Crystal growers in university and industrial laboratories need a floor-standing vertical Bridgman furnace. A sealed quartz ampoule hangs in the hot space, and ampoule and temperature gradient pass each other very slowly, so that the melt freezes from the tip up. Runs last days, mostly unattended. Before each run the operator sets the ampoule's tip against the heated regions by eye and hand. The heaters must be dead whenever the hot space is open, but the growth drive must still work then.

The furnace stands indoors and is built to IEC 61010-1. Sixty are needed a year. The maker is a general equipment builder with sheet-metal, welding, machining, coating and electrical shops, and ordinary suppliers of castings, mouldings, profiles, ceramics and drive parts.

| Item | Target or limit |
|---|---|
| Temperature | 1,000 °C continuous; three regions set separately, each held to ±2 °C |
| Heated length | at least 400 mm in all |
| Hanging load | 4 kg |
| Travel between ampoule and hot space | at least 400 mm |
| Speed of this travel | 0.5 µm/s to 1.5 mm/s |
| Ampoule off the furnace axis | at most 2 mm over the travel |
| Optional work tube | 100 mm outside diameter, through both ends |
| Tube's lower flange | 150 mm opening, four M6 on a 180 mm circle, 80 N |
| Supply | 230 V single phase, 25 A |
| Height in use | at most 2,500 mm |
| Width, at any door position | at most 1,100 mm |
| Moving in | through a doorway 800 x 2,000 mm; parts may be taken off |
| Mass | at most 200 kg |
| Outer surfaces | at most 70 °C |
| Stability | stands at 10° tilt |

# The design

## What the growth run asks

The hanging load is small: 4 kg is 39 N. Slowness is the hard part. The same drive must creep at 0.5 µm/s and reposition at 1.5 mm/s, a ratio of 3,000.

A jam is the worst load. A geared motor that can creep can also crush an ampoule, so the force needs a limit of its own.

The supply allows 25 A for everything. A chamber with a hoist above it will hardly pass a doorway 2,000 mm high, so the hoist must come off.

## Layout choices

| Question | Rejected | Chosen, and why |
|---|---|---|
| Reaching the hot space | One-piece furnace loaded from above: the tip is out of sight when it is set | Chamber split lengthwise, one half a door |
| What moves | The chamber: tens of kilograms and all heater leads | The ampoule: 4 kg |
| Where the hoist stands | A bridge over the chamber: its far leg stands in the door's swing | A mast on the control column, beside the bore |
| Lift screw | Plain nut: prone to stick-slip at 0.5 µm/s | Ball screw 16 x 5 |
| Heater wire | 2.0 mm: 38 Ω x (1.2/2.0)² = 13.7 Ω, 17 A a zone, 50 A in all | 1.2 mm, straight from the mains |

From left to right stand the column (230 mm), the fixed half (205 mm) and the door (250 mm), on a base 685 x 480 mm. The hinge is at the rear of the parting plane. The door's far corner swings on a radius of 543 mm, so the open furnace needs 435 + 543 = 978 mm.

## Three heated regions on one mains phase

The hot cavity is 176 mm across and 504 mm long, in three zones of 168 mm. Each zone has sixteen coils 150 mm long, eight in each half, all in series.

- Wire: π x 12.8 mm x 44 turns x 16 = 28 m, about 38 Ω hot.
- Zone: 230/38 = 6.1 A, 1.4 kW.
- Furnace: 3 x 6.1 A, plus 2 A for control, is about 20 A.
- Surface load: 1,400 W over 1,070 cm² is 1.3 W/cm².

The coils sit behind slots in ceramic fibre blocks. Each zone has its own controller, solid-state relay and thermocouple, and a separate limit thermocouple. All six thermocouples are in the door.

## Keeping the heat off the skin

Fibre 52 mm thick at the sides and 62 mm at the back, but only about 40 mm behind the coils, lies in a stainless inner shell. The outer shell is 96 mm away at the sides. The column wall is 53 mm behind the fixed half's inner shell. A fan blows through this gap.

The caps round the throats may run hotter than the walls. Slotted guards therefore stand 15 mm off their faces on steatite spacers, and at least 8.5 mm off their sides; they are bare stainless, so that their screws earth them. At the bottom only 3.5 mm part the cap from the two long posts, so the fixed half's guard runs round the outside of these. It is therefore wider than the door's, and on each side an opening of about 24 x 42 mm is left at the parting plane, through which a finger reaches the cap. A flange folded up at each end of this guard must close it. At the top the hoist's foot stands 7 mm from the cap, and the guard is cut out for it.

The steel shells stand 1 mm back from the parting plane, so the fibre faces meet first. Two over-centre latches, with keepers set 0.6 mm beyond their reach, press the faces together.

Two door switches in series drop only the heaters' contactor. The hoist has its own contactor and runs with the door open.

## A hoist that creeps, with its force limited

A 200 W servo drives the screw through a 100:1 reducer. At 0.5 µm/s the motor turns at 0.6 rpm, and at 1.5 mm/s at 1,800 rpm. Its brake holds the load.

The reducer can deliver 40 N·m, so a clutch between it and the screw slips at 0.3 N·m. That is 2π x 0.3/0.005 = 377 N, or about 340 N at 90 % efficiency. Whether an ampoule survives that isn't shown: its breaking load has to be found, and the clutch set below it. Carriage and load ask only 0.08 N·m.

The rod hangs 178 mm from the screw. A jam puts 340 x 0.178 = 61 N·m on the guides. With block centres 66 mm apart that is about 460 N on each of four blocks, which suits size 12 rails.

The mast's foot reaches over the chamber roof but clears it by 1.5 mm. A 720 mm steel wall that warms by 40 K grows 0.35 mm, so the warm chamber doesn't lift the mast.

## Carrying the chamber and the work tube

The fixed half is bolted to the column and stands on two 25 mm posts. These posts and a shorter third one carry the plate for the tube's lower flange. The third stands under the door, so it ends below the door's swing. The end blocks have 102 mm throats for the 100 mm tube.

## Materials and processes for sixty a year

Sixty sets favour laser-cut and folded sheet, with no press tools. Bends and welds move holes, so most mating holes are wide. In the welded shells, internal threads from M4 up sit in thicker welded pieces or clinch nuts.

| Pieces | Material | Process |
|---|---|---|
| Deck, rails, pads, outriggers, brackets | mild steel S235 | laser or saw, weld, powder coat |
| Column shell, chamber walls, sheet covers | steel DC01 | laser, fold, weld, powder coat |
| Inner shells, shelves, support plate, throat guards | stainless 304 | laser; shells and guards folded, shelves welded on |
| Posts | stainless 304 | turn, grind |
| Hanging rod | stainless 310 | turn, grind |
| Zone blocks, end blocks, collars | ceramic fibre board | mill |
| Coils, links, lead-outs | FeCrAl | wind, bend, weld |
| Mast back; foot, pads, gussets | S235; stainless 304 | laser, weld, mill the pads in one cut |
| Hoist body and cover | aluminium 6063-T6 | extrude, saw, drill; mill the body's rail seats |
| Carriage, end plates, arm | aluminium 6061-T6 | mill |
| Switchgear plate | galvanised DX51D | laser, tap |

The hoist body is one constant section, in which the edges that set both rails are then milled. The 60 x 0.733 m = 44 m a year is sawn from lengths of one profile.

The main bought parts are the castors, hinges, latches, instruments, switchgear, fans, thermocouples, servo, reducer, clutch, ball screw, rails and bearings.

## Order of assembly

1. Weld and coat the base with its column; fit castors, posts and support plate.
2. Weld and coat both chamber shells.
3. Cement the coils into their blocks, weld the links, and stack the fibre in the inner shells on the bench.
4. Slide each lining into its shell; add strips, collars, retainers and throat guards.
5. Lower the fixed half onto the posts and bolt it to the column; hang the door.
6. Bolt on the mast, then the hoist module, motor and arm.
7. Fit switchgear and instruments, wire, test the earth, close the covers.
8. Oxidise the elements in a first firing.

## Check against the brief

| Target | Verdict |
|---|---|
| 1,000 °C, three regions, ±2 °C | To be tested; 4.2 kW is installed against an estimated loss of 1.5 kW through the lining at 1,100 °C; open throats add to it |
| Heated length 400 mm | Met: 3 x 150 = 450 mm |
| Load 4 kg | Met up to the rod's eye: the clutch passes about 340 N, and 39 N on the 77 mm² left at the eye is 0.5 N/mm², little even for 310 steel at 1,000 °C; the ampoule's wire is not part of the furnace |
| Travel 400 mm | Met: 500 mm, with 5 mm left to the buffers at each end |
| 0.5 µm/s to 1.5 mm/s | Top speed met, at 1,800 rpm; smoothness at 0.6 rpm to be tested |
| Within 2 mm of the axis | To be tested; M8 bolts in 10 mm holes, in both the mast's foot and the column top, allow 2 mm of setting each way |
| 100 mm tube | Met: 102 mm throats |
| Lower flange | Opening and thread circle met; 80 N to be tested |
| 230 V, 25 A | Met: about 20 A |
| Height 2,500 mm | Met: 2,235 mm, 2,244 mm on fully lowered feet |
| Width 1,100 mm | Met: about 980 mm over the cover's screw heads, about 990 mm with a castor swung out |
| Doorway 800 x 2,000 mm | Met with the mast off: about 700 x 1,344 mm over the upper guards' screws |
| Mass 200 kg | 170 kg estimated, without the second contactor; to be weighed with it |
| Surfaces 70 °C | To be tested; estimated under 60 °C on the walls, but the caps round the throats may run hotter, so each has a slotted guard, held off it; the fixed half's lower guard still lacks the flanges that keep fingers out at its ends; the guards must themselves stay within 70 °C, and so must the hoist's foot beside the upper cap |
| Heaters dead when open, hoist live | **Missed**: the circuit does it only while its one contactor opens; if that welds shut, the coils stay live within reach. A second in series must break both poles too, and a welded one must block the heaters' next start, but not the hoist's. Devices already fill 195 of their rail's 210 mm, so the pair's type and auxiliary contacts, its place on the switchgear plate and the looms' new course have to be worked out. The switches are set at assembly |
| IEC 61010-1 | **Missed**, and still to be tested with the wall stay fitted: the single contactor above falls short, and so do the open throats: with no work tube in them, a hand or a wire reaches the live coils' slots, which begin 124 mm below the roof. The upper throat needs a plug that passes only the rod or the ampoule's wire, the lower one a closed pot into which the ampoule can sink |
| 10° tilt | Met by the sum below: an estimated 11° rearward with the door wide open, and 11° forward with it shut, both with the castors trailing inward |

The base is only 480 mm deep, and the open door swings out behind it. Wide open, the door draws the centre of gravity to about 90 mm behind the furnace's axis, at a height of about 870 mm. Castors under the rear rail, 197 mm behind the axis, would touch the floor at 166 mm when they trail inward: (166 - 90)/870 is the tangent of only 5°. The rear castors therefore stand 100 mm further back, on outriggers: (266 - 90)/870 gives 11°. The front castors stand under their rail. With the door shut the centre of gravity lies about 5 mm behind the axis, and (166 + 5)/870 gives 11° forward.

The outriggers are 8 mm plates, 76 mm wide, welded under the rear rail and the cross rails' ends. With the whole weight on two castors that trail outward, 834 N at 111 mm from the rail bends each plate with about 115 N/mm², half of what S235 bears.

A push of about 140 N at a height of 2 m still tips the free-standing furnace. It must therefore be parked on its feet and tied to a wall by the two M6 threads in the column top. The door at 110° reaches about 400 mm behind the cabinet, so the stay must leave that room.

I accept one more weakness: a zone block comes out only after its terminals are off and its cement is cut. Two others stay open. After the clutch slips, the hoist has to be homed again, but the encoder sits on the motor and can't tell, so a run left alone would stand still unnoticed: the screw needs a sensor that raises the alarm. And across each parting line the coils are 47° apart, against 19° elsewhere; the temperature round the bore has to be measured, and the coils respaced if it strays beyond ±2 °C.

The model that follows still lacks the second contactor, the throats' plug and pot, the screw's sensor and the end flanges of the fixed half's lower guard. These must be made, and they, the outriggers and the guards tried, before the release.

design.py (build123d, millimetres) builds the pieces and their assembly, and ends with product, the parts list, where each made piece names the folder of its shop programs. Its other words: bodies: what moves as one, the first standing still; joins: how the copies of a body hold; joints: a tree, each at 0 in the pose drawn; holds_by: the pair that keeps a setting, or hand, or load; stops: copies that meet at the end of a range; couples: gears, screws, belts and cables; followers: pushed along until they touch; order: each copy with the way it comes from, and how far; show: about six seconds of the product at work; carries: the load of its use; yearly: how many are made in a year; spec: the ratings, loads, sizes and flows of such a product; drives: what moves each axis; tools: tool points with their payload; unit: two parts of one bought reducer or screw; harnesses: wires and cables with their ends, holds and runs, cut to length; tolerances: datums, sizes and fits that matter, by piece. Part 1 of 6:

FILE: design.py
"""Three-zone vertical Bridgman furnace: base, control column, split chamber, tube support and hoist."""
import math

from build123d import *


# ---------------------------------------------------------------- main sizes
# The bore's axis is x = y = 0; the chamber parts on x = 0.
DEPTH = 480
HALF = DEPTH / 2
COLUMN_W, SHELL_W, DOOR_W = 230, 205, 250
DECK_Z, TOP_Z = 133, 1295
CHAMBER_H = 720
SHEET, THIN, BEND_R = 2, 1.5, 2
CORNER_R = 20  # inside the round corners of base and door
DOOR_OPEN, DOOR_MOST = 59, 110
CLEAR = {3: 3.4, 4: 4.5, 5: 5.5, 6: 6.6, 8: 9}
WIDE = {3: 4, 4: 5.5, 5: 6.5, 6: 8, 8: 10}  # across bends and welds
CLINCH_HOLE = {4: 5.4, 5: 6.4, 6: 8.7}
X, Y, Z = Vector(1, 0, 0), Vector(0, 1, 0), Vector(0, 0, 1)
BOTH = (-1, 1)

# ---------------------------------------------------------------- base: origin amid the deck's top
BASE_L, BASE_H, DECK_T = COLUMN_W + SHELL_W + DOOR_W, 55, 5
BASE_X = DOOR_W - BASE_L / 2
TUBE, TUBE_WALL = 40, 3  # frame under the deck
CASTOR_X, CASTOR_Y, CASTOR_BOLTS, CASTOR_TURNS = (-300, 268), 197, 58, (-35, -35, 10, 10)
CROSS_RAIL_X = (CASTOR_X[0], -SHELL_W - BASE_X, CASTOR_X[1])
BASE_RAIL_L, CROSS_RAIL_L, TUBE_VENT = BASE_L - 15, 2 * CASTOR_Y - TUBE, 6
PAD, PAD_T = 76, 8
OUTRIGGER, OUTRIGGER_ROOT = 100, 180  # from a rear castor's middle to that of the base rail, and to the plate's end under the cross rail
CASTOR_H = DECK_Z - DECK_T - TUBE - PAD_T
WHEEL_D, WHEEL_W, WHEEL_TRAIL, JACK_X, CASTOR_PLATE_T = 50, 26, 31, -13, 4
JACK_D, JACK_PITCH, JACK_NUT_D, JACK_NUT_Z, JACK_KEY = 12, 1.75, 18, (-55, -20), 5
JACK_SOLE = -69
JACK_DROP = CASTOR_H + JACK_SOLE  # to the floor; a further 9 lift and level the furnace, and leave 15 of thread in the nut

# ---------------------------------------------------------------- tube support: origin on the bore's axis
POST_D, POST_THREAD, POST_FOOT, POST_RISE = 25, 20, 48, 16  # foot: threaded length; rise: shoulder over the deck
LONG_POSTS, SHORT_POST = [(-49, -146), (-49, 146)], (109, 0)
SPIGOT_D, SPIGOT_L = 12, 8  # in a bearer on the chamber's floor
STUD_D, STUD_L = 16, 64
LONG_POST_L, SHORT_POST_L = TOP_Z - CHAMBER_H + SHEET - DECK_Z - POST_RISE, 224
RELIEF, POST_LEAD, BAR_PLAY = {16: (13, 4), 20: (16.4, 5)}, 2, 0.04  # thread reliefs: diameter, width; end chamfers; ground off the bright bar
SUPPORT_Z, SUPPORT_T, SUPPORT_BORE = 393, 5, 150
FLANGE_CIRCLE = 180  # four M6 for the plate that carries a work tube's lower flange
FLANGE_SCREWS = [(FLANGE_CIRCLE / 2 * math.cos(math.radians(a)), FLANGE_CIRCLE / 2 * math.sin(math.radians(a))) for a in range(45, 360, 90)]
SUPPORT_OUTLINE, SUPPORT_R = [(-87, -212), (156, 0), (-87, 212)], 22
COLLAR_D, COLLAR_H, COLLAR_SCREW_AT = 45, 13, (17.5, -5)
COLLAR_TURNS = {-COLLAR_H: [(-105, 180), (-31, 180)], SUPPORT_T: [(-100, 0), (-31, 180)]}  # height on the plate: each slit's bearing, and the roll about it

# ---------------------------------------------------------------- column: origin amid its foot
COLUMN_H = TOP_Z - DECK_Z
COLUMN_X = -SHELL_W - COLUMN_W / 2
SIDE = COLUMN_W / 2
COLUMN_LIP, COLUMN_TOP_T = 28, 6
SIDE_SCREWS = [(s * (HALF - 15), 41 + 270 * k) for s in BOTH for k in range(5)]  # y, z
SIDE_VENTS, SIDE_VENT_Z, SIDE_EARTH_AT = 29, (110, 170), (80, 50)
REAR_WINDOW, REAR_COVER = (140, 1040), (184, 1084)
REAR_SCREWS = [(s * 82, 260 * k) for s in BOTH for k in range(-2, 3)]
UPRIGHT, UPRIGHT_WALL, UPRIGHT_L = (20, 30), 3, COLUMN_H - COLUMN_TOP_T
ANCHOR_SCREWS = [(s * 60, HALF - 20) for s in BOTH]  # in the top plate, for the site's wall stay
WIRE_HOLES, GROMMET_D = [(-180, 572), (-180, 1018)], 32  # y, z: heater leads, sensor leads

# Front controls: x and height on the column
FASCIA, FASCIA_Z, FASCIA_T = (126, 620), 770, 1
CONTROLLERS = [(0, 745 + 128 * k) for k in range(3)]
CONTROLLER_ROWS, CONTROLLER_DEPTH = (-36, 0, 36), 148  # terminal rows: supply, signals, sensor
BEZEL, BEZEL_T, CONTROLLER_CUT = 108, 11, 92  # cut-out to IEC 61554
DISPLAY, DISPLAY_AT, KEYS = (94, 78), [(0, 5)], [(u, -43) for u in (-33, -11, 11, 33)]
METERS = [(32, 514 + 63 * k) for k in range(3)]
METER, METER_CUT, METER_STUDS = 42, 36, [(-16.5, -16.5), (16.5, 16.5)]
METER_T, DIAL, DIAL_Z, POINTER_Z = 10, 39, 6.5, (7, 8)
METER_PIVOT, METER_ZERO, POINTER_L, METER_TICKS = (9, -9), (15, -15), 22, 11
BUTTONS, BUTTON_D = [(-26, 499 + 38.5 * k) for k in range(5)], 19  # down, up, stop, start, lamp
TAB_PITCH, START_POLES = 8, (-3.5, 3.5)
SCREEN, SCREEN_CUT, SCREEN_Z, SCREEN_GLASS = (156, 122), (144, 110), 375, (114, 63)
SCREEN_T, SCREEN_FOIL, SCREEN_FACE = 6, (134, 92), 5.5
BUZZER_Z, BUZZER_D = 272, 30

# Rear cover: across and up from its middle, seen from behind
FAN_AT, FAN, FAN_T, FAN_BOLTS = (0, 420), 120, 38, 105
ISOLATOR_AT, ISOLATOR_D = (0, -60), 22
DATA_AT, DATA_D = (0, 20), 22
INLET_AT, INLET_D, CORD_D = (0, -470), 25, 14
COVER_EARTH_AT, FRAME_EARTHS = (-40, -400), [(-25, -560), (25, -560)]  # on the cover, and on the column below it

# Mounting plate: across (toward the front) and up from its middle
PLATE, PLATE_Y = (320, 1060), 48
PLATE_X = SIDE - 2 * SHEET - UPRIGHT[0]
POWER_W, SIGNAL_W, SENSOR_W = (PLATE_X - x for x in CONTROLLER_ROWS)  # the controllers' terminal rows, over the plate
WALL_U, WALL_W = PLATE_Y - WIRE_HOLES[0][0], -SHEET - UPRIGHT[0]  # the grommets in the column's wall
PLATE_SCREWS = [(s * 145, v) for s in BOTH for v in (-500, 0, 500)]
DUCT, DUCT_WALL, DUCT_U, DUCT_SCREWS = (25, 960, 40), 1.5, 122, (-440, 0, 440)
DUCT_SLOTS, DUCT_PITCH = 47, 20
DIN_RAILS, DIN_L, DIN_T, DIN_SCREWS = (-450, -270, 110), 210, 1, (-90, 90)
RAIL_UNITS = {  # wide, high, deep, poles
    "Mains terminals": (57, 48, 48, 7), "Control terminals": (112, 48, 48, 18), "Hoist contactor": (18, 80, 66, 3),
    "Main fuse": (36, 80, 66, 2), "Control fuse": (36, 80, 66, 2), "Contactor": (69, 83, 102, 5), "Zone fuse": (18, 80, 66, 1),
    "Power supply": (40, 90, 104, 4), "Logic controller": (96, 90, 80, 14), "Limit relay": (54, 90, 72, 7)}
ZONE_FUSES, HOIST_U, MAINS_U = (52, 71, 90), 19, 58
LANES, PANEL_LANE, LOOM_W = (-380, -160, 20, 200, 440, -515), -100, 19  # looms cross between the rows of devices, and under the lowest, at this height
DUCT_TOP, TIE_MOUNT_H = DUCT[2] + DUCT_WALL, 14
LOOM_BRACKET, LOOM_BRACKETS, LOOM_SCREWS, RISER_U = (16, 26, 142), [(93, v) for v in (45, 231, 385)], [(-12, 0), (-21, 0)], 86  # wide, foot, high
SINK, SINKS = (62, 110, 60), [(u, -80) for u in (-70, 0, 70)]
SINK_SCREWS, RELAY_SCREWS = [(-26, -45), (26, 45)], [(0, -24), (0, 24)]
SINK_FOOT_T, RELAY_FOOT_T, DRIVE_FOOT_T = 3, 3, 4
SERVO_DRIVE_AT, SERVO_DRIVE_SCREWS = (-72, 320), [(0, -80), (0, 80)]
BOARD, BOARD_R, BOARD_AT, BOARD_RISE = (120, 90, 1.6), 2, (30, 320), 8
BOARD_SCREWS = [(a * (BOARD[0] / 2 - 5), b * (BOARD[1] / 2 - 5)) for a in BOTH for b in BOTH]
PERMIT_X = -33.75  # the board's mains terminal
BOARD_PLUGS = {  # x, lower or upper edge, nets of the pins
    "J1": (-16, -1, ["VIN", "GND"]),  # power supply
    "J2": (6, -1, ["+24V", "GND", "BRAKE", "LOOP", "UPPER", "LOWER", "SOUND"]),  # logic controller
    "J3": (18, 1, ["+24V", "GND", "LOWER", "UPPER", "GND", "+24V"]),  # limit switches
    "J4": (-36, -1, ["+24V", "GND", "RELEASE", "BRAKE", "GND"]),  # servo drive
    "J5": (33, -1, ["LOOP", "+24V", "+24V", "GND", "+24V", "GND", "+24V", "+24V", "GND", "BUZZER"]),  # limit relay and front panel
}
EARTH_STUDS = [(u, LANES[-1]) for u in (-110, -30, 90)]  # cord, control terminals, chamber

# ---------------------------------------------------------------- chamber half: origin amid the bore, lying toward +x
CHAMBER_Z = TOP_Z - CHAMBER_H / 2
END = CHAMBER_H / 2
SEAM, RIM = 1, 28  # the shell stands back from the fibre's face; width of its flanges
LINER_X, LINER_Y, LINER_Z = 150, 140, 322  # depth
PACKING = (30, 260, 4)  # soft blanket under the upper shelf takes up the scatter of the five blocks
INNER_TOP = LINER_Z + PACKING[2]
NECK_X, NECK_Y = 110, 100
CAVITY_D, MOUTH_D = 176, 128
THROAT_D = 102  # takes a furnace tube of 100
ZONE = 168
ZONES = (-ZONE, 0, ZONE)
END_BLOCK_SHOULDER, END_BLOCK_H = LINER_Z - 1.5 * ZONE, END - 1.5 * ZONE
COIL_D, COIL_WIRE, COIL_L, COIL_TURNS, COIL_R = 14, 1.2, 150, 44, 101
COIL_ANGLES = [19 * (k - 3.5) for k in range(8)]
CHANNEL_D, CHANNEL_R = 14.5, COIL_R - 0.2  # each turn is bedded in cement against the back of its channel
SLOT_W, SLOT_L = 9, 136
FLOOR_R, FLOOR_W, FLOOR_T, FLOOR_PLAY = 103, 20, (ZONE - COIL_L) / 2, 0.2  # the coils stand on an arc of fibre
LEAD_GROOVE_W, SENSOR_HOLE = 8, 5.2
LEAD_RELIEF = (17, 24)  # across, deep: room at the end coils' tops for the lead-outs to grow
LINK_D, LINK_BEND, LEAD_D, LEAD_BEND, LEAD_THREAD = 2, 3, 4, 6, 24  # the thread begins at the inner shell's outside
WELD_LEG, COIL_BORE = 10, COIL_D - 2 * COIL_WIRE  # links and lead-outs reach into the coils and are welded to their last three turns
LINK_SPAN = 2 * COIL_R * math.sin(math.radians(COIL_ANGLES[1] - COIL_ANGLES[0]) / 2) - COIL_BORE + LINK_D
LINK_POCKET = (28, 4, 4.2)  # long, wide, deep
INNER_BACK, INNER_SIDE = LINER_X + THIN, LINER_Y + THIN
# Terminals face a cover: the door's stand on the back of its inner shell, the fixed half's on its rear side
LEAD_X, LEAD_Y = (COIL_R * f(math.radians(COIL_ANGLES[-1])) for f in (math.cos, math.sin))
LEAD_Z, LEAD_LEG_X = COIL_L / 2 + LEAD_BEND, LEAD_X + (COIL_BORE - LEAD_D) / 2
LEAD_L, SIDE_LEAD_X = INNER_BACK + LEAD_THREAD - LEAD_LEG_X, (66, 134)
SHORT_LEAD, LONG_LEAD = ((x - LEAD_LEG_X, INNER_SIDE + LEAD_THREAD + s * LEAD_Y) for x, s in zip(SIDE_LEAD_X, BOTH))  # back from the coil, across to the tip
SIDE_LEADS, DOOR_LEADS = ([(u, z + LEAD_Z) for z in ZONES for u in pair] for pair in (SIDE_LEAD_X, (-LEAD_Y, LEAD_Y)))
BUSH_D, BUSH_L, BUSH_FOOT_T, BUSH_SEAT, BUSH_STUDS = 14, 13, 8, 7, [(0, -14), (0, 14)]  # hole in the shell, height, feet, roof of the nut's pocket
SIDE_EARTHS, DOOR_EARTHS = [(x, -175) for x in SIDE_LEAD_X], [(-50, -280), (50, -280)]
SENSOR_D, SENSOR_HEAD_T, SENSOR_STUDS, SENSOR_FLOAT = 5, 10.5, [(-14, 0), (14, 0)], 2  # the head follows its block on slots
SENSOR_R, SENSOR_BEADED, LAST_BEAD, JUNCTION, JUNCTION_D = CAVITY_D / 2 - 7, 41, (44, 52), (20, 56), 3  # degrees along the hot face
LIMIT_SENSOR_AT, LIMIT_SENSOR_L = (-32, 42), 90  # y, z in a zone of the door
SENSORS = [(y, zone + z) for y, z in (LIMIT_SENSOR_AT, (0, 0)) for zone in ZONES]
# Leads round the inner shells
PILLAR_D, PILLAR_L, PILLAR_EYE, LEAD_RISE = 12, 22, 4, 26
RISER_X, RISER_Y, RISER_FOOT, RISER_Z = sum(SIDE_LEAD_X) / 2, 131, -205, [z + 38 for z in ZONES]
SENSOR_RISER_Y, SENSOR_RISER_Z, SENSOR_CROSS_Y = 55, (-70, 100, 260), 95
HEATER_Z, SENSOR_Z = (z + DECK_Z - CHAMBER_Z for _, z in WIRE_HOLES)
PILLARS = [  # on the fixed half's back, the door's back, the fixed half's side
    [(0, HEATER_Z), *[(s * SENSOR_CROSS_Y, SENSOR_Z) for s in BOTH]],
    [(0, HEATER_Z), *[(s * RISER_Y, z) for s in BOTH for z in RISER_Z], *[(SENSOR_RISER_Y, z) for z in SENSOR_RISER_Z]],
    [(RISER_X, z) for z in (RISER_FOOT, *RISER_Z)]]
# Service cover in the fixed half's rear wall; its fan blows between the shells, and on through the slotted strips into the door
HATCH_AT, HATCH, HATCH_COVER, HATCH_FAN_AT, HATCH_EARTH_AT = (122, 20), (122, 500), (152, 530), (0, -180), (-40, -80)
HATCH_SCREWS = [(s * 69, v) for s in BOTH for v in (-225, -75, 75, 225)]
STRIP_T, STRIP_X = 1, 28
STRIP_SLOT, STRIP_PITCH = (35, 5), 47
STRIP_FLOOR_ROWS, STRIP_SIDE_ROWS = {152: 14, 162: 13, 172: 14, 201: 14}, {9: 14, 18: 13}  # place: slots
BRACKET_T, BRACKET_H, BRACKET_Y, BRACKET_Z = 3, 30, 187, (-305, 0, 305)
BEARER_X, BEARER_TOE, BEARER_WEB = (-17, 21), 18, (28, 110)  # the foot about its post; the web's height at post and wall
RETAINER_X, RETAINER_Y, RETAINER_H = 137, 130, 27
END_COLLAR, END_COLLAR_CHAMFER = (RETAINER_X - THIN - 0.5, RETAINER_Y - THIN - 0.5, RETAINER_H - THIN), 1.5
RETAINER_SCREWS = [(x, s * 115) for x in (50, 122) for s in BOTH]
GUARD_OFF, GUARD_EDGE = 15, 8  # spacers between retainer and guard; air gap under the guard's edges
GUARD_X, GUARD_Y, LOWER_GUARD_Y, GUARD_H = 147, 142, 168, RETAINER_H + GUARD_OFF + THIN
GUARD_NOTCH = (140, 62)  # x, half its width: room for the hoist's foot
GUARD_SLOT, GUARD_SLOTS = (36, 5), [*[(96, 12 * k) for k in range(-8, 9)], *[(24, s * y) for s in BOTH for y in (80, 92, 104)]]
COLUMN_BOLTS = [(s * (HALF - 16), z) for s in BOTH for z in (-300, -100, 100, 300)]  # y, z
COVER_W = DOOR_W - SHELL_W
COVER_SCREWS = [(SHELL_W - 14, s * 200) for s in BOTH]
VENT_BANDS, VENT_PITCH, VENT_SLOT, VENT_SLOTS, VENT_STEP = 8, 79, (42, 4), 43, 9
END_VENT, END_VENT_X, END_VENTS, END_VENT_PITCH = (30, 4), 172, 25, 12  # cooling air rises between the two shells
ROOF_VENTS = [*[(END_VENT_X, s * END_VENT_PITCH * k) for s in BOTH for k in range(7, 19)],  # beside the mast, and over the front gap
              *[(x, END_VENT_PITCH * k) for x in (58, 96, 134) for k in range(13, 19)]]
HINGE_Y, HINGE_Z, HINGE_L, HINGE_W, HINGE_T, KNUCKLE_D = HALF + 10, 260, 60, 34, 4, 13
BACKING_T, TAB_T = 5, 3
HINGE_SCREWS = [(22, -18), (22, 18)]  # x, z
CONDUIT_X, CONDUIT_Z, CONDUIT_D = 110, (310, 130), 25  # z: in the fixed half, in the door
HANDLE_X, HANDLE_L, HANDLE_BAR, STANDOFF = 52, 218, (18, 15), (12, 28, 30)
HANDLE_R, HANDLE_THREAD = 4, 9.5
HANDLE_Z = (HANDLE_L - STANDOFF[1]) / 2
SWITCH_Y, SWITCH_Z, SWITCH_TRAVEL = HALF - 15, -70, 5
SWITCH_T, SWITCH_PAD, SWITCH_PAD_X, SWITCH_SCREWS, SETTING_SLOT = 17, (18, 28, 4), 16, [(0, -9), (0, 9)], (6, CLEAR[3])
SWITCH_SEAT = SWITCH_Y + SHEET + SWITCH_PAD[2] - HALF
SWITCH_SET_BACK = 2  # the second switch, at the latch edge: it is free when the door is 3 open
# Latch: x from the seam, and height over the front wall
LATCH_Z, LATCH_T, LATCH_SCREWS, KEEPER_SCREWS = 208, 1.5, [(-18, -4), (-18, 4)], [(29, -5), (29, 5)]
LEVER_PIN, LOOP_PIN, LOOP_L, LOOP_OUT = (-9, 10.5), (-26, 8), 46, 42
LATCH_DRAW = 0.6  # the keeper is set this far beyond the loop's reach, so that the shut latch squeezes the fibre faces

# ---------------------------------------------------------------- hoist: origin on the screw's axis, on the cabinet
MAST_X = -178
MODULE_BACK, MODULE_FLOOR, MODULE_LIP, MODULE_Y, MODULE_WALL = -34, -26, 11, 55, 8
MODULE_Z, MODULE_L = 48, 733
MODULE_TOP = MODULE_Z + MODULE_L
MAST_Y, MAST_H, MAST_T, FOOT_T, GUSSET_T = 68, 755, 10, 10, 6
MAST_PAD_H, MAST_PAD_T, MAST_PAD_Z = 30, 6, (105, 335, 575)  # faced in one cut after welding
MAST_FACE = MODULE_BACK - MAST_PAD_T
MAST_BACK = MAST_FACE - MAST_T
FOOT_X = (-130, 25)
TOE_X, TOE_GAP = -SHELL_W - MAST_X, 1.5  # the mast bears on the column alone, and its toe clears the chamber's roof
GUSSET = [(FOOT_X[0], 0), (TOE_X, 0), (TOE_X + 10, TOE_GAP), (FOOT_X[1], TOE_GAP), (FOOT_X[1], 42), (-36, 192), (-43, 192), (-43, MAST_H), (-51, MAST_H), (-97, 96)]
FOOT_BOLTS = [(x, s * 45) for x in (-112, -72) for s in BOTH]  # with the mast off for transport, their holes take eye bolts
SOCKET_D, SOCKET_H, MAST_SOCKETS = 16, 14, [(-76, -14), (-76, 14), (-104, 0)]  # motor, encoder, limit switches
CLIP_Y, CLIP_Z, CLIP_H, CLIP_BORES, CLIP_RISE, MOTOR_CABLE_D = 46, [274 + 142 * k for k in range(4)], 18, (-9, 9), 11, 7
MODULE_BOLT_Y = (-20, 20)
MODULE_BOLTS = [(y, z) for y in MODULE_BOLT_Y for z in MAST_PAD_Z]
END_SCREWS = [(x, s * 51) for x in (-27, 4) for s in BOTH]
END_THREAD, END_DOWELS, DOWEL_D, DOWEL_L, DOWEL_DEPTH = 14, [(-30, s * 18) for s in BOTH], 3, 12, 8
DOWEL_SLIP = 3.1  # the dowels are pressed into the body, and the end plates slip over them
END_PLATE_X, END_CHAMFER, HEAD_T, MODULE_FOOT_T = 34, 10, 14, MODULE_Z - FOOT_T
TONGUE, TONGUE_Y, SCREW_NICHE, FOOT_SCREW_SEAT, HEAD_SCREW_SEAT = 10, 25, (10, 9, 4.5), 30, 10  # niche: wide, deep, radius
FLOATING_SEAT, FOOT_BORE, PILOT_D = (26, 10), 20, 40  # bearing 6000, the reducer's pilot
SENSOR_SLOT_X, GREASE_D, GREASE_Z = -13, 5, [158 + 120 * k for k in range(5)]
COVER_PATH, COVER_T = [(25, -53), (32, -39), (32, 39), (25, 53)], 2.5
COVER_SCREW_Y, COVER_GAP, CROWN = (-10, 10), 0.3, COVER_PATH[1][0]
RAIL, RAIL_Y, RAIL_Z = (8, 12, 650), 33, 54  # size 12 miniature guide
SHOULDER_Y, SHOULDER_H = RAIL_Y + RAIL[1] / 2, 2  # milled edges that set the rails and the bearing block
RAIL_HOLES = [25 + 50 * k for k in range(13)]
GUIDE_H, GUIDE_W, GUIDE_L, WIPER_L, GUIDE_Z = 13, 27, 32.4, 6.5, 33
GUIDE_UNDER, RACEWAY_X, RAIL_SCREW_SEAT = 3, 5.5, 3.5  # over the rail's foot
BALL_RETURNS, BALL_RETURN_D = [(RACEWAY_X, s * 10.5) for s in BOTH], 2.6
GUIDE_HOLES = [(a * 10, b * 10) for a in BOTH for b in BOTH]
CARRIAGE_Z, CARRIAGE_L, CARRIAGE_TOP, WING_X, WING_Y = 549, 132, 21, 41, 67
CARRIAGE_UNDER, CARRIAGE_SEAT = MODULE_FLOOR + GUIDE_H, 13.5
CARRIAGE_Y, WING_UNDER, WING_INNER, BELLY = MODULE_Y - MODULE_WALL - 1, MODULE_LIP + 1.5, MODULE_Y + 1, (-19, 18.5)
CARRIAGE_SCREWS = [(a * RAIL_Y + y, b * GUIDE_Z + z) for a in BOTH for b in BOTH for y, z in GUIDE_HOLES]
NUT_NOTCH_Y, SCREW_WAY, CARRIAGE_THREAD, COUNTERBORE = 25, 20, 12, {3: 6, 4: 8, 5: 10}
FLAG_HOLES, FLAG_THREAD = [(26, -6), (26, 6)], 6  # x, z
LIFT = (-420, 80)
SCREW_D, SCREW_LEAD, NUT_D, NUT_L, NUT_FLANGE = 16, 5, 28, 42, 10  # ball screw 1605
BALL_CIRCLE, TRACK_DEPTH, TRACK_W = 16.6, 1.6, 3.8
NUT_SCREWS = [(19 * math.cos(math.radians(a)), 19 * math.sin(math.radians(a))) for a in range(45, 360, 90)]
BEARING_Z, BEARING_BLOCK_H, BEARING_BLOCK_X, BEARING_CAP_T = 710, 22, 20, 5
BEARING_W, E_CLIP = 8, (7, 14, 0.9)  # the floating bearing's clip: groove, outside, thickness
FIXED_SEAT, BEARING_PROUD, BEARING_WAY = (28, 2 * BEARING_W), 0.3, 24  # two bearings 7001 stand proud, so that the cap clamps them
BEARING_BLOCK_Y = SHOULDER_Y - 0.03
SPACER_D, SPACER_BORE, SPACER_L = 17, 12.1, 6
JOURNAL_D, END_JOURNAL_D, OUTPUT_D = 12, 10, 14  # the screw in its fixed bearings and at both ends; the reducer's shaft
LOCK_NUT_W, LOCK_NUT_D, LOCK_NUT_H, LOCK_SCREW_L = 19, 24, 8, 6
BEARING_TOP = BEARING_Z + BEARING_BLOCK_H
BEARING_BOLT_Y, BEARING_BOLT_SEAT = (-23, 23), 12
CAP_SCREWS = [(a * 14, b * 14) for a in BOTH for b in BOTH]
BUFFERS, BUFFER_H, SHORT_THREAD = [(5, -32), (5, 32)], 10, 10
COUPLING_Z, COUPLING_D, COUPLING_L, SPIDER_Z = 747, 30, 40, (11, 18)
SLIP_Z, JAW_TURN = (20, 27), 60  # the coupling's friction pack; from one set of jaws to the other
COUPLING_SCREWS, COUPLING_SCREW_L = [(4.5, 7), (6.5, 30.5)], 8  # the shaft's flat, height
LIMITS = [(21, CARRIAGE_Z + end + s * (GUIDE_Z + 17)) for end, s in zip(LIFT, BOTH)]  # y, z: half covered by a guide block at the end of the lift
REDUCER_Z = MODULE_TOP + HEAD_T
REDUCER_D, REDUCER_FLANGE_T, RING_Z, ELBOW_Z, ADAPTER_X = 70, 9, (22, 52), 110, (-98, -62)
REDUCER_BOLTS = [(a * 29, b * 29) for a in BOTH for b in BOTH]
MOTOR, MOTOR_L, MOTOR_FLANGE_T, RATING_PLATE_Z = 62, 131, 7, -52
MOTOR_SEAMS, MOTOR_SOCKETS = (-14, -92, -116), (-60, -106)  # flange, brake, encoder cap; power, encoder
MOTOR_COVERS = ((-66, -36), (-118, -72))  # over its terminals and the encoder's
ENCODER_SCREWS = [(a * (MOTOR / 2 - 2.5), b * 16) for a in BOTH for b in BOTH]
MOTOR_BOLTS = [(35 * math.cos(math.radians(a)), 35 * math.sin(math.radians(a))) for a in range(45, 360, 90)]
ARM_PLATE_T, ARM_PLATE_R, ARM_W, ARM_H, ARM_R = 8, 3, 60, 72, 8
ARM_HOLLOW, ARM_THREAD = (40, 90), 14
ARM_PLATE_SCREWS = [(a * 61.5, b * 24) for a in BOTH for b in BOTH]  # y, z
ARM_SCREWS = [(a * 18, b * 22) for a in BOTH for b in BOTH]
CLAMP_REACH, CLAMP_T, CLAMP_W, CLAMP_H = 18, 8, 44, 42
NOSE_W, NOSE_L, NOSE_CHAMFER, SLIT = 22, 36, 1, 1.5
CLAMP_SCREWS = [(a * 16.5, b * 11) for a in BOTH for b in BOTH]
PINCH_SCREWS, PINCH_SEAT = [(s * 11, 29.5) for s in BOTH], 6.5  # y, z; the heads are sunk in the rear jaw
ARM_L = -MAST_X - WING_X - ARM_PLATE_T - CLAMP_REACH
ROD_D, ROD_L, ROD_CHAMFER, ROD_EYE, ROD_EYE_Z = 12, 232, 0.8, 3, 6

# ---------------------------------------------------------------- standard parts
PITCH = {3: 0.5, 4: 0.7, 5: 0.8, 6: 1, 8: 1.25, 16: 2, 20: 2.5}
CORE, RUN_OUT = {3: 2.5, 4: 3.3, 5: 4.2, 6: 5, 8: 6.8}, {3: 1.5, 4: 2, 5: 2.5, 6: 3, 8: 4}  # tap drills, and how far they go past a blind thread
CAP_HEAD = {3: (5.5, 2.5), 4: (7, 3), 5: (8.5, 4), 6: (10, 5), 8: (13, 6)}  # across, key
BUTTON_HEAD = {3: (5.7, 2), 4: (7.6, 2.5), 5: (9.5, 3), 6: (10.5, 4)}
NUT = {3: (5.5, 2.4), 4: (7, 3.2), 5: (8, 4.7), 8: (13, 6.8), 12: (18, 10.8), 16: (24, 14.8), 20: (30, 18)}  # flats, height
WASHER = {5: (5.3, 10, 1), 6: (6.4, 12, 1.6), 8: (8.4, 16, 1.6), 16: (17, 30, 3), 20: (21, 37, 3)}
LUG_T, LOCK_WASHER = 1, {4: (4.3, 8, 0.5), 5: (5.3, 10, 0.6)}  # a ring terminal's tongue; DIN 6797 A
CLINCH = {4: (7.9, 2), 5: (8.7, 2), 6: (11, 4)}
LEAD_IN, SUNK_HEAD = 0.5, 2.24  # chamfer of a seat; head of ISO 10642, in diameters
UPWARD = (Align.CENTER, Align.CENTER, Align.MIN)
CUT = Mode.SUBTRACT


# ================================================================ features
def block(x0, x1, y0, y1, z0, z1, mode=Mode.ADD):
    with Locations(((x0 + x1) / 2, (y0 + y1) / 2, (z0 + z1) / 2)):
        Box(abs(x1 - x0), abs(y1 - y0), abs(z1 - z0), mode=mode)


def slab(w, h, z0, z1, r=0, at=((0, 0),), mode=Mode.ADD):
    """Rectangles with corners of radius r, from z0 to z1."""
    with BuildSketch(Plane.XY.offset(z0)) as outline:
        with Locations(*at):
            RectangleRounded(w, h, r) if r else Rectangle(w, h)
    extrude(outline.sketch, z1 - z0, mode=mode)


def rods(starts, way, d, length, mode=Mode.ADD):
    with Locations(*[Plane(start, z_dir=way) for start in starts]):
        Cylinder(d / 2, length, align=UPWARD, mode=mode)


def drill(starts, way, d, depth):
    rods(starts, way, d, depth, CUT)


def disc(d, z0, z1, at=((0, 0),), mode=Mode.ADD):
    rods([(x, y, z0) for x, y in at], Z, d, z1 - z0, mode)


def bore(d, z0, z1, at=((0, 0),)):
    disc(d, z0, z1, at, CUT)


def tap_holes(starts, way, d, depth):
    """Blind threads, with the tap drill's room behind them."""
    drill(starts, way, d, depth)
    drill(starts, way, CORE[d], depth + RUN_OUT[d])


def prism(outline, z0, z1, mode=Mode.ADD):
    with BuildSketch(Plane.XY.offset(z0)) as section:
        Polygon(*outline, align=None)
    extrude(section.sketch, z1 - z0, dir=Z, mode=mode)


def both_sides(half):
    """An outline that is symmetric about y = 0, from its half on +y."""
    return [*[(x, -y) for x, y in half], *half[::-1]]


def hexagon(flats, z0, z1, mode=Mode.ADD):
    with BuildSketch(Plane.XY.offset(z0)) as outline:
        RegularPolygon(flats / 2, 6, major_radius=False)
    extrude(outline.sketch, z1 - z0, mode=mode)


def turned(profile, mode=Mode.ADD):
    """A closed outline of (radius, z), revolved about z."""
    with BuildSketch(Plane.XZ) as section:
        Polygon(*profile, align=None)
    revolve(section.sketch, Axis.Z, mode=mode)


def countersink(starts, way, d, depth):
    """Seats for ISO 10642 screws."""
    drill(starts, way, CLEAR[d], depth)
    with Locations(*[Plane(start, z_dir=way) for start in starts]):
        Cone(SUNK_HEAD * d / 2, d / 2, 0.62 * d, align=UPWARD, mode=CUT)


def lead_in(d, z, way, size=LEAD_IN):
    """A chamfer at the mouth of a bore on the z axis."""
    with Locations(Plane((0, 0, z), z_dir=way)):
        Cone(d / 2 + size, d / 2, size, align=UPWARD, mode=CUT)


def slots(plane, centres, size, depth, angle=90):
    with BuildSketch(plane) as field:
        with Locations(*centres):
            SlotOverall(*size, rotation=angle)
    extrude(field.sketch, depth, both=True, mode=CUT)


def folded(path, t, r, start, end, plane=Plane.XY):
    """Sheet that lies to the left of the path, bent to the inside radius r, from start to end along the plane's normal."""
    points = [Vector(p) for p in path]
    lefts = [Z.cross(b - a).normalized() for a, b in zip(points, points[1:])]
    pairs = list(zip(lefts[:1] + lefts, lefts + lefts[-1:]))
    others = [p + (a + b) * (t / (1 + a.dot(b))) for p, (a, b) in zip(points, pairs)]
    with BuildSketch(plane.offset(start)) as section:
        Polygon(*points, *others[::-1], align=None)
        for p, q, (a, b) in list(zip(points, others, pairs))[1:-1]:
            inner, outer = (q, p) if a.cross(b).Z > 0 else (p, q)
            for corner, radius in ((inner, r), (outer, r + t)):
                fillet(section.vertices().sort_by_distance(corner)[0], radius)
    extrude(section.sketch, end - start, dir=plane.z_dir)


def corners(pitch, at=(0, 0)):
    return [(at[0] + a * pitch / 2, at[1] + b * pitch / 2) for a in BOTH for b in BOTH]


def spaced(count, pitch):
    return [pitch * (k - (count - 1) / 2) for k in range(count)]


def around(centres, pattern):
    return [(x + u, y + v) for x, y in centres for u, v in pattern]


def coil_centre(angle, radius=COIL_R):
    return Vector(radius, 0, 0).rotate(Axis.Z, angle)


# ================================================================ standard parts
def shank(d, length):
    lead = min(0.12 * d, 0.6)
    return [(0, -length), (d / 2 - lead, -length), (d / 2, lead - length)]


def make_cap_screw(d, length):
    head, key = CAP_HEAD[d]
    with BuildPart() as p:
        turned([*shank(d, length), (d / 2, 0), (head / 2, 0), (head / 2, 0.9 * d), (0.45 * head, d), (0, d)])
        hexagon(key, 0.45 * d, d, CUT)
    return p.part


def make_button_screw(d, length):
    head, key = BUTTON_HEAD[d]
    with BuildPart() as p:
        with BuildSketch(Plane.XZ):
            with BuildLine():
                crown, brim = (0.21 * head, 0.55 * d), (head / 2, 0.08 * d)
                Polyline(crown, (0, 0.55 * d), *shank(d, length), (d / 2, 0), (head / 2, 0), brim)
                RadiusArc(crown, brim, 0.6 * head)
            make_face()
        revolve(axis=Axis.Z)
        hexagon(key, 0.22 * d, d, CUT)
    return p.part


def make_countersunk_screw(d, length):
    with BuildPart() as p:
        turned([*shank(d, length), (d / 2, -0.62 * d), (SUNK_HEAD * d / 2, 0), (0, 0)])
        hexagon(BUTTON_HEAD[d][1], -0.44 * d, 0, CUT)
    return p.part


def make_set_screw(d, length):
    with BuildPart() as p:
        turned([*shank(d, length), (d / 2, 0), (0, 0)])
        hexagon(d / 2, -d / 2, 0, CUT)
    return p.part


def make_nut(d, flats=None, height=None):
    flats, height = flats or NUT[d][0], height or NUT[d][1]
    edge = min(0.062 * flats, height / 4)
    with BuildPart() as p:
        turned([(d / 2, 0), (0.49 * flats, 0), (0.59 * flats, edge), (0.59 * flats, height - edge), (0.49 * flats, height), (d / 2, height)])
        hexagon(flats, 0, height, Mode.INTERSECT)
    return p.part


def make_ring(inside, outside, height):
    with BuildPart() as p:
        disc(outside, 0, height)
        bore(inside, 0, height)
    return p.part


def make_lock_washer(d):
    inside, outside, height = LOCK_WASHER[d]
    with BuildPart() as p:
        with BuildSketch():
            Circle(outside / 2)
            Circle(inside / 2, mode=CUT)
            with PolarLocations(outside / 2, 8):
                Rectangle(0.24 * outside, 0.16 * outside, mode=CUT)
        extrude(amount=height)
    return p.part


def make_bearing_ring(seat, parting):
    """One ring of a ball bearing, from its seat's diameter to the ball row."""
    r, middle = parting / 2, BEARING_W / 2
    with BuildPart() as p:
        turned([(seat / 2, 0), (r, 0), (r, middle - 1), (r - 0.5, middle), (r, middle + 1), (r, BEARING_W), (seat / 2, BEARING_W)])
    return p.part


def make_e_clip():
    groove, outside, t = E_CLIP
    with BuildPart() as p:
        disc(outside, 0, t)
        bore(groove, 0, t)
        slab(outside, 0.85 * groove, 0, t, at=[(outside / 2, 0)], mode=CUT)
    return p.part


def make_clinch_nut(d):
    body, height = CLINCH[d]
    with BuildPart() as p:
        disc(body, 0, height)
        disc(CLINCH_HOLE[d], -0.9, 0)
        bore(d, -0.9, height)
    return p.part


def make_stud(d, length):
    with BuildPart() as p:
        disc(d, 0, length)
        chamfer(p.edges().sort_by(Axis.Z)[-1], 0.6)
    return p.part


def make_dowel(d, length):
    with BuildPart() as p:
        disc(d, 0, length)
        chamfer(p.edges().filter_by(GeomType.CIRCLE), 0.3)
    return p.part


def make_standard(name):
    """A fastener by its designation, such as ISO4762 M4x12."""
    kind, size = name.split()
    d, *rest = (int(v) for v in size.lstrip("M").split("x"))
    if kind == "ISO4035":
        return make_nut(d, height=d / 2)
    if kind == "ISO7089":
        return make_ring(*WASHER[d])
    if kind == "STANDOFF":
        return make_ring(d, 4.2, *rest)
    makers = {"ISO4762": make_cap_screw, "ISO7380": make_button_screw, "ISO10642": make_countersunk_screw,
              "ISO4026": make_set_screw, "ISO4032": make_nut, "CLINCH": make_clinch_nut, "STUD": make_stud, "ISO2338": make_dowel}
    return makers[kind](d, *rest)


def make_gland(thread, cable):
    with BuildPart() as p:
        disc(thread + 4, 4, 24)
        fillet(p.edges().sort_by(Axis.Z)[-1], 3)
        hexagon(thread + 5, 0, 4)
        disc(thread, -10, 0)
        bore(cable, -10, 24)
    return p.part


# ================================================================ base
def make_deck():
    with BuildPart() as p:
        slab(BASE_L - 2 * SHEET, DEPTH - 2 * SHEET, -DECK_T, 0)
        fillet(p.edges().filter_by(Axis.Z).group_by(Axis.X)[-1], CORNER_R)
        bore(POST_THREAD + 2, -DECK_T, 0, around([(-BASE_X, 0)], [*LONG_POSTS, SHORT_POST]))
    return p.part


def make_base_skirt():
    left, right = SHEET - BASE_L / 2, BASE_L / 2
    with BuildPart() as p:
        folded([(left, -HALF), (right, -HALF), (right, HALF), (left, HALF)], SHEET, CORNER_R, -BASE_H, 0)
        for x in CASTOR_X:  # the outriggers pass below
            block(x - PAD / 2 - 3, x + PAD / 2 + 3, HALF - SHEET - 1, HALF + 1, -BASE_H - 1, 1 - DECK_T - TUBE, CUT)
    return p.part


def make_base_end():
    with BuildPart() as p:
        block(0, SHEET, -HALF, HALF, -BASE_H, 0)
    return p.part


def box_tube(w, h, wall, length):
    slab(w, h, -length / 2, length / 2, wall + 1)
    slab(w - 2 * wall, h - 2 * wall, -length / 2, length / 2, 1, mode=CUT)


def make_base_rail():
    with BuildPart() as p:
        box_tube(TUBE, TUBE, TUBE_WALL, BASE_RAIL_L)
    return p.part


def make_cross_rail():
    with BuildPart() as p:
        box_tube(TUBE, TUBE, TUBE_WALL, CROSS_RAIL_L)
        drill([(0, -TUBE / 2, 0)], Y, TUBE_VENT, TUBE_WALL)  # vent for welding
    return p.part


def make_castor_pad():
    with BuildPart() as p:
        slab(PAD, PAD, 0, PAD_T, 5)
        bore(6, 0, PAD_T, corners(CASTOR_BOLTS))
    return p.part


def make_outrigger():
    """Pad of a rear castor, led in under the base rail and the cross rail's end. Origin on the castor's axis"""
    with BuildPart() as p:
        slab(PAD, PAD / 2 + OUTRIGGER_ROOT, 0, PAD_T, 5, [(0, (PAD / 2 - OUTRIGGER_ROOT) / 2)])
        bore(6, 0, PAD_T, corners(CASTOR_BOLTS))
    return p.part


def make_castor_plate():
    with BuildPart() as p:
        slab(73, 73, -CASTOR_PLATE_T, 0, 7)
        disc(56, -9, -CASTOR_PLATE_T)
        disc(16, -14, -9)
        bore(7, -CASTOR_PLATE_T, 0, corners(CASTOR_BOLTS))
    return p.part


def make_castor_body():
    axle = WHEEL_D / 2 - CASTOR_H
    with BuildPart() as p:
        with BuildSketch(Plane.XZ) as side:
            Polygon((-44, -9), (-44, -58), (20, -68), (42, -68), (44, -44), (33, -9), align=None)
            fillet(side.vertices().sort_by(Axis.Y)[:4], 9)
        extrude(amount=36, both=True)
        with BuildSketch(Plane.XY.offset(-CASTOR_H)) as plan:
            Polygon(*both_sides([(-43, 26), (8, 26), (46, 19)]), align=None)
            fillet(plan.vertices().sort_by(Axis.X)[:4], 18)
        extrude(amount=CASTOR_H, dir=Z, mode=Mode.INTERSECT)
        turned([(0, 0), (34.5, 0), (34.5, -22), (52, -44), (52, -CASTOR_H), (0, -CASTOR_H)], Mode.INTERSECT)
        drill([(WHEEL_TRAIL, -WHEEL_W / 2 - 0.5, axle)], Y, WHEEL_D + 6, WHEEL_W + 1)
        slots(Plane.XZ, [(JACK_X + 3, -27)], (36, 18), 36, angle=0)
        bore(47, -30, -20, [(JACK_X + 3, 0)])
        bore(16.1, -14.5, -9)
        bore(37, -70, -56, [(JACK_X, 0)])
        bore(JACK_NUT_D + 0.1, -56, JACK_NUT_Z[1], [(JACK_X, 0)])
        disc(JACK_NUT_D + 4, JACK_NUT_Z[1], -16, [(JACK_X, 0)])  # the nut's thrust face
        slab(JACK_KEY, JACK_KEY, *JACK_NUT_Z, at=[(JACK_X, 0)])  # keeps the foot from turning
        rods([(WHEEL_TRAIL, -23.5, axle)], Y, 8, 47)
    return p.part


def make_castor_wheel():
    with BuildPart() as p:
        disc(WHEEL_D, -WHEEL_W / 2, WHEEL_W / 2)
        fillet(p.edges().filter_by(GeomType.CIRCLE), 3)
        bore(8.1, -WHEEL_W / 2, WHEEL_W / 2)
    return p.part


def make_castor_thumbwheel():
    with BuildPart() as p:
        with BuildSketch(Plane.XY.offset(-30)):
            Circle(20)
            with PolarLocations(21, 12):
                Circle(3, mode=CUT)
            Circle(JACK_NUT_D / 2, mode=CUT)
        extrude(amount=10)
    return p.part


def make_castor_nut():
    with BuildPart() as p:
        disc(JACK_NUT_D, *JACK_NUT_Z)
        bore(JACK_D, *JACK_NUT_Z)
    return p.part


def make_castor_foot():
    with BuildPart() as p:
        turned([(0, JACK_SOLE), (18, JACK_SOLE), (18, -60), (16, -56), (0, -56)])
        disc(JACK_D, -56, JACK_NUT_Z[1])
        slab(JACK_KEY + 0.2, JACK_KEY + 0.2, -56, JACK_NUT_Z[1], mode=CUT)
    return p.part


# ================================================================ tube support
def post_end(d, length):
    """Outline from a post's shoulder at z = 0 to the tip of its end; a thread has a relief at the shoulder."""
    r, (neck, width) = (POST_D - BAR_PLAY) / 2, RELIEF.get(d, (d, 0))
    relief = [(neck / 2, width), (d / 2, width)] if width else []
    return [(r, -0.5), (r - 0.5, 0), (neck / 2, 0), *relief, (d / 2, length - POST_LEAD), (d / 2 - POST_LEAD, length), (0, length)]


def post(length, top_d, top_l):
    """Shoulder to shoulder from z = 0, with a threaded foot and a smaller end on top."""
    turned([*[(r, -z) for r, z in post_end(POST_THREAD, POST_FOOT)[::-1]], *[(r, length + z) for r, z in post_end(top_d, top_l)]])


def make_long_post():
    with BuildPart() as p:
        post(LONG_POST_L, SPIGOT_D, SPIGOT_L)
    return p.part


def make_short_post():
    with BuildPart() as p:
        post(SHORT_POST_L, STUD_D, STUD_L)
    return p.part


def make_support_plate():
    with BuildPart() as p:
        with BuildSketch() as outline:
            Polygon(*SUPPORT_OUTLINE, align=None)
            fillet(outline.vertices(), SUPPORT_R)
        extrude(amount=SUPPORT_T)
        bore(SUPPORT_BORE, 0, SUPPORT_T)
        bore(6, 0, SUPPORT_T, FLANGE_SCREWS)
        bore(POST_D + 1, 0, SUPPORT_T, LONG_POSTS)
        bore(STUD_D + 1.5, 0, SUPPORT_T, [SHORT_POST])
    return p.part


def make_clamp_collar():
    x, seat = COLLAR_SCREW_AT
    with BuildPart() as p:
        disc(COLLAR_D, 0, COLLAR_H)
        chamfer(p.edges().filter_by(GeomType.CIRCLE), 0.6)
        bore(POST_D, 0, COLLAR_H)
        block(0, COLLAR_D, -0.8, 0.8, 0, COLLAR_H, CUT)
        drill([(x, seat, COLLAR_H / 2)], -Y, 9, 20)
        drill([(x, seat, COLLAR_H / 2)], Y, CLEAR[5], -seat)
        drill([(x, 0, COLLAR_H / 2)], Y, 5, 20)
    return p.part


# ================================================================ column
ON_COLUMN = CHAMBER_Z - DECK_Z  # the chamber's middle, as a height on the column


def make_column_shell():
    left, lip = THIN - SIDE, HALF - COLUMN_LIP
    with BuildPart() as p:
        folded([(left, -lip), (left, -HALF), (SIDE, -HALF), (SIDE, HALF), (left, HALF), (left, lip)], SHEET, BEND_R, 0, COLUMN_H)
        with BuildSketch(Plane.XZ.offset(HALF)):
            instrument_holes()
            with Locations((0, SCREEN_Z)):
                Rectangle(*SCREEN_CUT)
            with Locations((0, BUZZER_Z)):
                Circle(BUZZER_D / 2 + 0.2)
        extrude(amount=-SHEET, mode=CUT)
        with BuildSketch(Plane.XZ.offset(-HALF)):
            with Locations((0, COLUMN_H / 2)):
                RectangleRounded(*REAR_WINDOW, 6)
                with Locations(*REAR_SCREWS):
                    Circle(CLINCH_HOLE[4] / 2)
                with Locations(*FRAME_EARTHS):
                    Circle(5 / 2)
        extrude(amount=SHEET, mode=CUT)
        drill([(left, y, z) for y, z in SIDE_SCREWS], X, CLINCH_HOLE[4], SHEET)
        drill([(SIDE, y, ON_COLUMN + z) for y, z in COLUMN_BOLTS], -X, WIDE[6], SHEET)
        drill([(SIDE, y, z) for y, z in WIRE_HOLES], -X, GROMMET_D, SHEET)
    return p.part


def instrument_holes():
    with Locations(*CONTROLLERS):
        Rectangle(CONTROLLER_CUT, CONTROLLER_CUT)
    with Locations(*METERS):
        Circle(METER_CUT / 2)
    with Locations(*around(METERS, METER_STUDS)):
        Circle(CLEAR[3] / 2)
    with Locations(*BUTTONS):
        Circle(BUTTON_D / 2 + 0.2)


def make_column_top():
    with BuildPart() as p:
        slab(COLUMN_W - THIN - 2 * SHEET, DEPTH - 2 * SHEET, -COLUMN_TOP_T, 0, BEND_R, [(THIN / 2, 0)])
        block(THIN - SIDE, 0, COLUMN_LIP + 0.3 - HALF, HALF - COLUMN_LIP - 0.3, -COLUMN_TOP_T, 0)
        bore(WIDE[8], -COLUMN_TOP_T, 0, around([(MAST_X - COLUMN_X, 0)], FOOT_BOLTS))
        bore(SOCKET_D, -COLUMN_TOP_T, 0, around([(MAST_X - COLUMN_X, 0)], MAST_SOCKETS))
        bore(6, -COLUMN_TOP_T, 0, ANCHOR_SCREWS)
    return p.part


def make_mast_socket():
    """Takes an M12 plug to IEC 61076-2"""
    with BuildPart() as p:
        disc(SOCKET_D, -10, 0)
        hexagon(20, 0, 4)
        disc(15, 4, SOCKET_H)
        bore(12, SOCKET_H - 9, SOCKET_H)
        disc(8, SOCKET_H - 9, SOCKET_H - 0.5)  # contact insert
    return p.part


def make_column_upright():
    with BuildPart() as p:
        box_tube(*UPRIGHT, UPRIGHT_WALL, UPRIGHT_L)
        drill([(-UPRIGHT[0] / 2, 0, v) for u, v in PLATE_SCREWS if u > 0], X, 5, UPRIGHT_WALL)
    return p.part


def make_side_cover():
    """Service cover with its top and bottom edges folded in, and the cabinet's air inlet"""
    low, high, edge, flange = 4, COLUMN_H - COLUMN_TOP_T - 1, HALF - 4, HALF - COLUMN_LIP - 2
    with BuildPart() as p:
        folded([(16, high), (0, high), (0, low), (16, low)], THIN, BEND_R, -edge, edge, Plane.XZ)
        for s in BOTH:
            block(0, 16, s * flange, s * edge, low, low + 5, CUT)
            block(0, 16, s * flange, s * edge, high - 5, high, CUT)
        drill([(0, y, z) for y, z in SIDE_SCREWS], X, WIDE[4], THIN)
        drill([(0, *SIDE_EARTH_AT)], X, 5, THIN)
        slots(Plane.YZ, [(y, z) for y in spaced(SIDE_VENTS, VENT_STEP) for z in SIDE_VENT_Z], VENT_SLOT, THIN)
    return p.part


def fan_grille(at):
    bore(CLEAR[4], 0, THIN, corners(FAN_BOLTS, at))
    with BuildSketch() as grille:
        for u in range(-49, 50, 7):
            with Locations((at[0] + u, at[1])):
                SlotOverall(2 * round(math.sqrt(56 ** 2 - u ** 2)), 4.5, rotation=90)
    extrude(grille.sketch, THIN, mode=CUT)


def make_rear_cover():
    with BuildPart() as p:
        slab(*REAR_COVER, 0, THIN, 4)
        bore(WIDE[4], 0, THIN, REAR_SCREWS)
        bore(5, 0, THIN, [COVER_EARTH_AT])
        for at, d in ((ISOLATOR_AT, ISOLATOR_D), (DATA_AT, DATA_D), (INLET_AT, INLET_D)):
            bore(d + 0.4, 0, THIN, [at])
        fan_grille(FAN_AT)
    return p.part


def make_fascia():
    with BuildPart() as p:
        slab(*FASCIA, 0, FASCIA_T, 12)
        with BuildSketch(Plane((0, -FASCIA_Z, 0))):
            instrument_holes()
        extrude(amount=FASCIA_T, mode=CUT)
    return p.part


def make_grommet():
    r = GROMMET_D / 2
    with BuildPart() as p:
        turned([(r - 4, -SHEET - 2), (r + 2, -SHEET - 2), (r + 2, -SHEET), (r, -SHEET), (r, 0), (r + 2, 0), (r + 2, 2), (r - 4, 2)])
    return p.part

# Panel instruments: the panel's face is z = 0, and the case lies behind it.
def make_controller():
    with BuildPart() as p:
        slab(BEZEL, BEZEL, 0, BEZEL_T, 4)
        chamfer(p.edges().group_by(Axis.Z)[-1], 1.5)
        slab(*DISPLAY, BEZEL_T - 1, BEZEL_T, 2, DISPLAY_AT, CUT)
        with BuildSketch(Plane.XY.offset(BEZEL_T)):
            with Locations(*KEYS):
                Ellipse(7, 4)
        extrude(amount=1.2)
        with BuildSketch(Plane.XY.offset(BEZEL_T)):
            with Locations(*[(s * BEZEL / 2, 0) for s in BOTH]):  # grips
                Ellipse(4.5, 13)
        extrude(amount=-6, mode=CUT)
        slab(CONTROLLER_CUT - 0.6, CONTROLLER_CUT - 0.6, -138, 0)
        slab(12, 86, -CONTROLLER_DEPTH, -138, at=[(u, 0) for u in CONTROLLER_ROWS])
    return p.part


def make_pane(w, h, r):
    with BuildPart() as p:
        slab(w, h, -1, 0, r)
    return p.part


def make_panel_clip(w, h):
    """Ratchet frame that slides over an instrument's case and bears on the back of the panel."""
    with BuildPart() as p:
        slab(w + 8, h + 8, -12, 0, 2)
        slab(w - 0.6, h - 0.6, -12, 0, mode=CUT)
    return p.part


def make_ammeter():
    u, v = METER_PIVOT
    with BuildPart() as p:
        slab(METER, METER, 0, METER_T, 2)
        slab(DIAL, DIAL, DIAL_Z, METER_T, 1, mode=CUT)
        disc(12.5, DIAL_Z, METER_T - 1.2, [METER_PIVOT])  # cap over the movement
        block(u - 7, u + 2, v - 2, v + 7, *POINTER_Z, CUT)
        disc(1.5, *POINTER_Z, [METER_PIVOT])  # spindle
        with Locations((u, v, DIAL_Z)):
            with PolarLocations(POINTER_L + 1.5, METER_TICKS, 90, 90, endpoint=True):  # scale
                Box(4, 0.6, 0.6, mode=CUT)
        disc(METER_CUT - 0.6, -28, 0)
        disc(3, -12, 0, METER_STUDS)
        slab(10, 12, -38, -28, 1, [(-9, 0), (9, 0)])  # shrouded terminals
    return p.part


def make_ammeter_pointer():
    with BuildPart() as p:
        block(-POINTER_L, 0, -0.5, 0.5, *POINTER_Z)
        disc(3.5, *POINTER_Z)
        bore(1.5, *POINTER_Z)
    return p.part
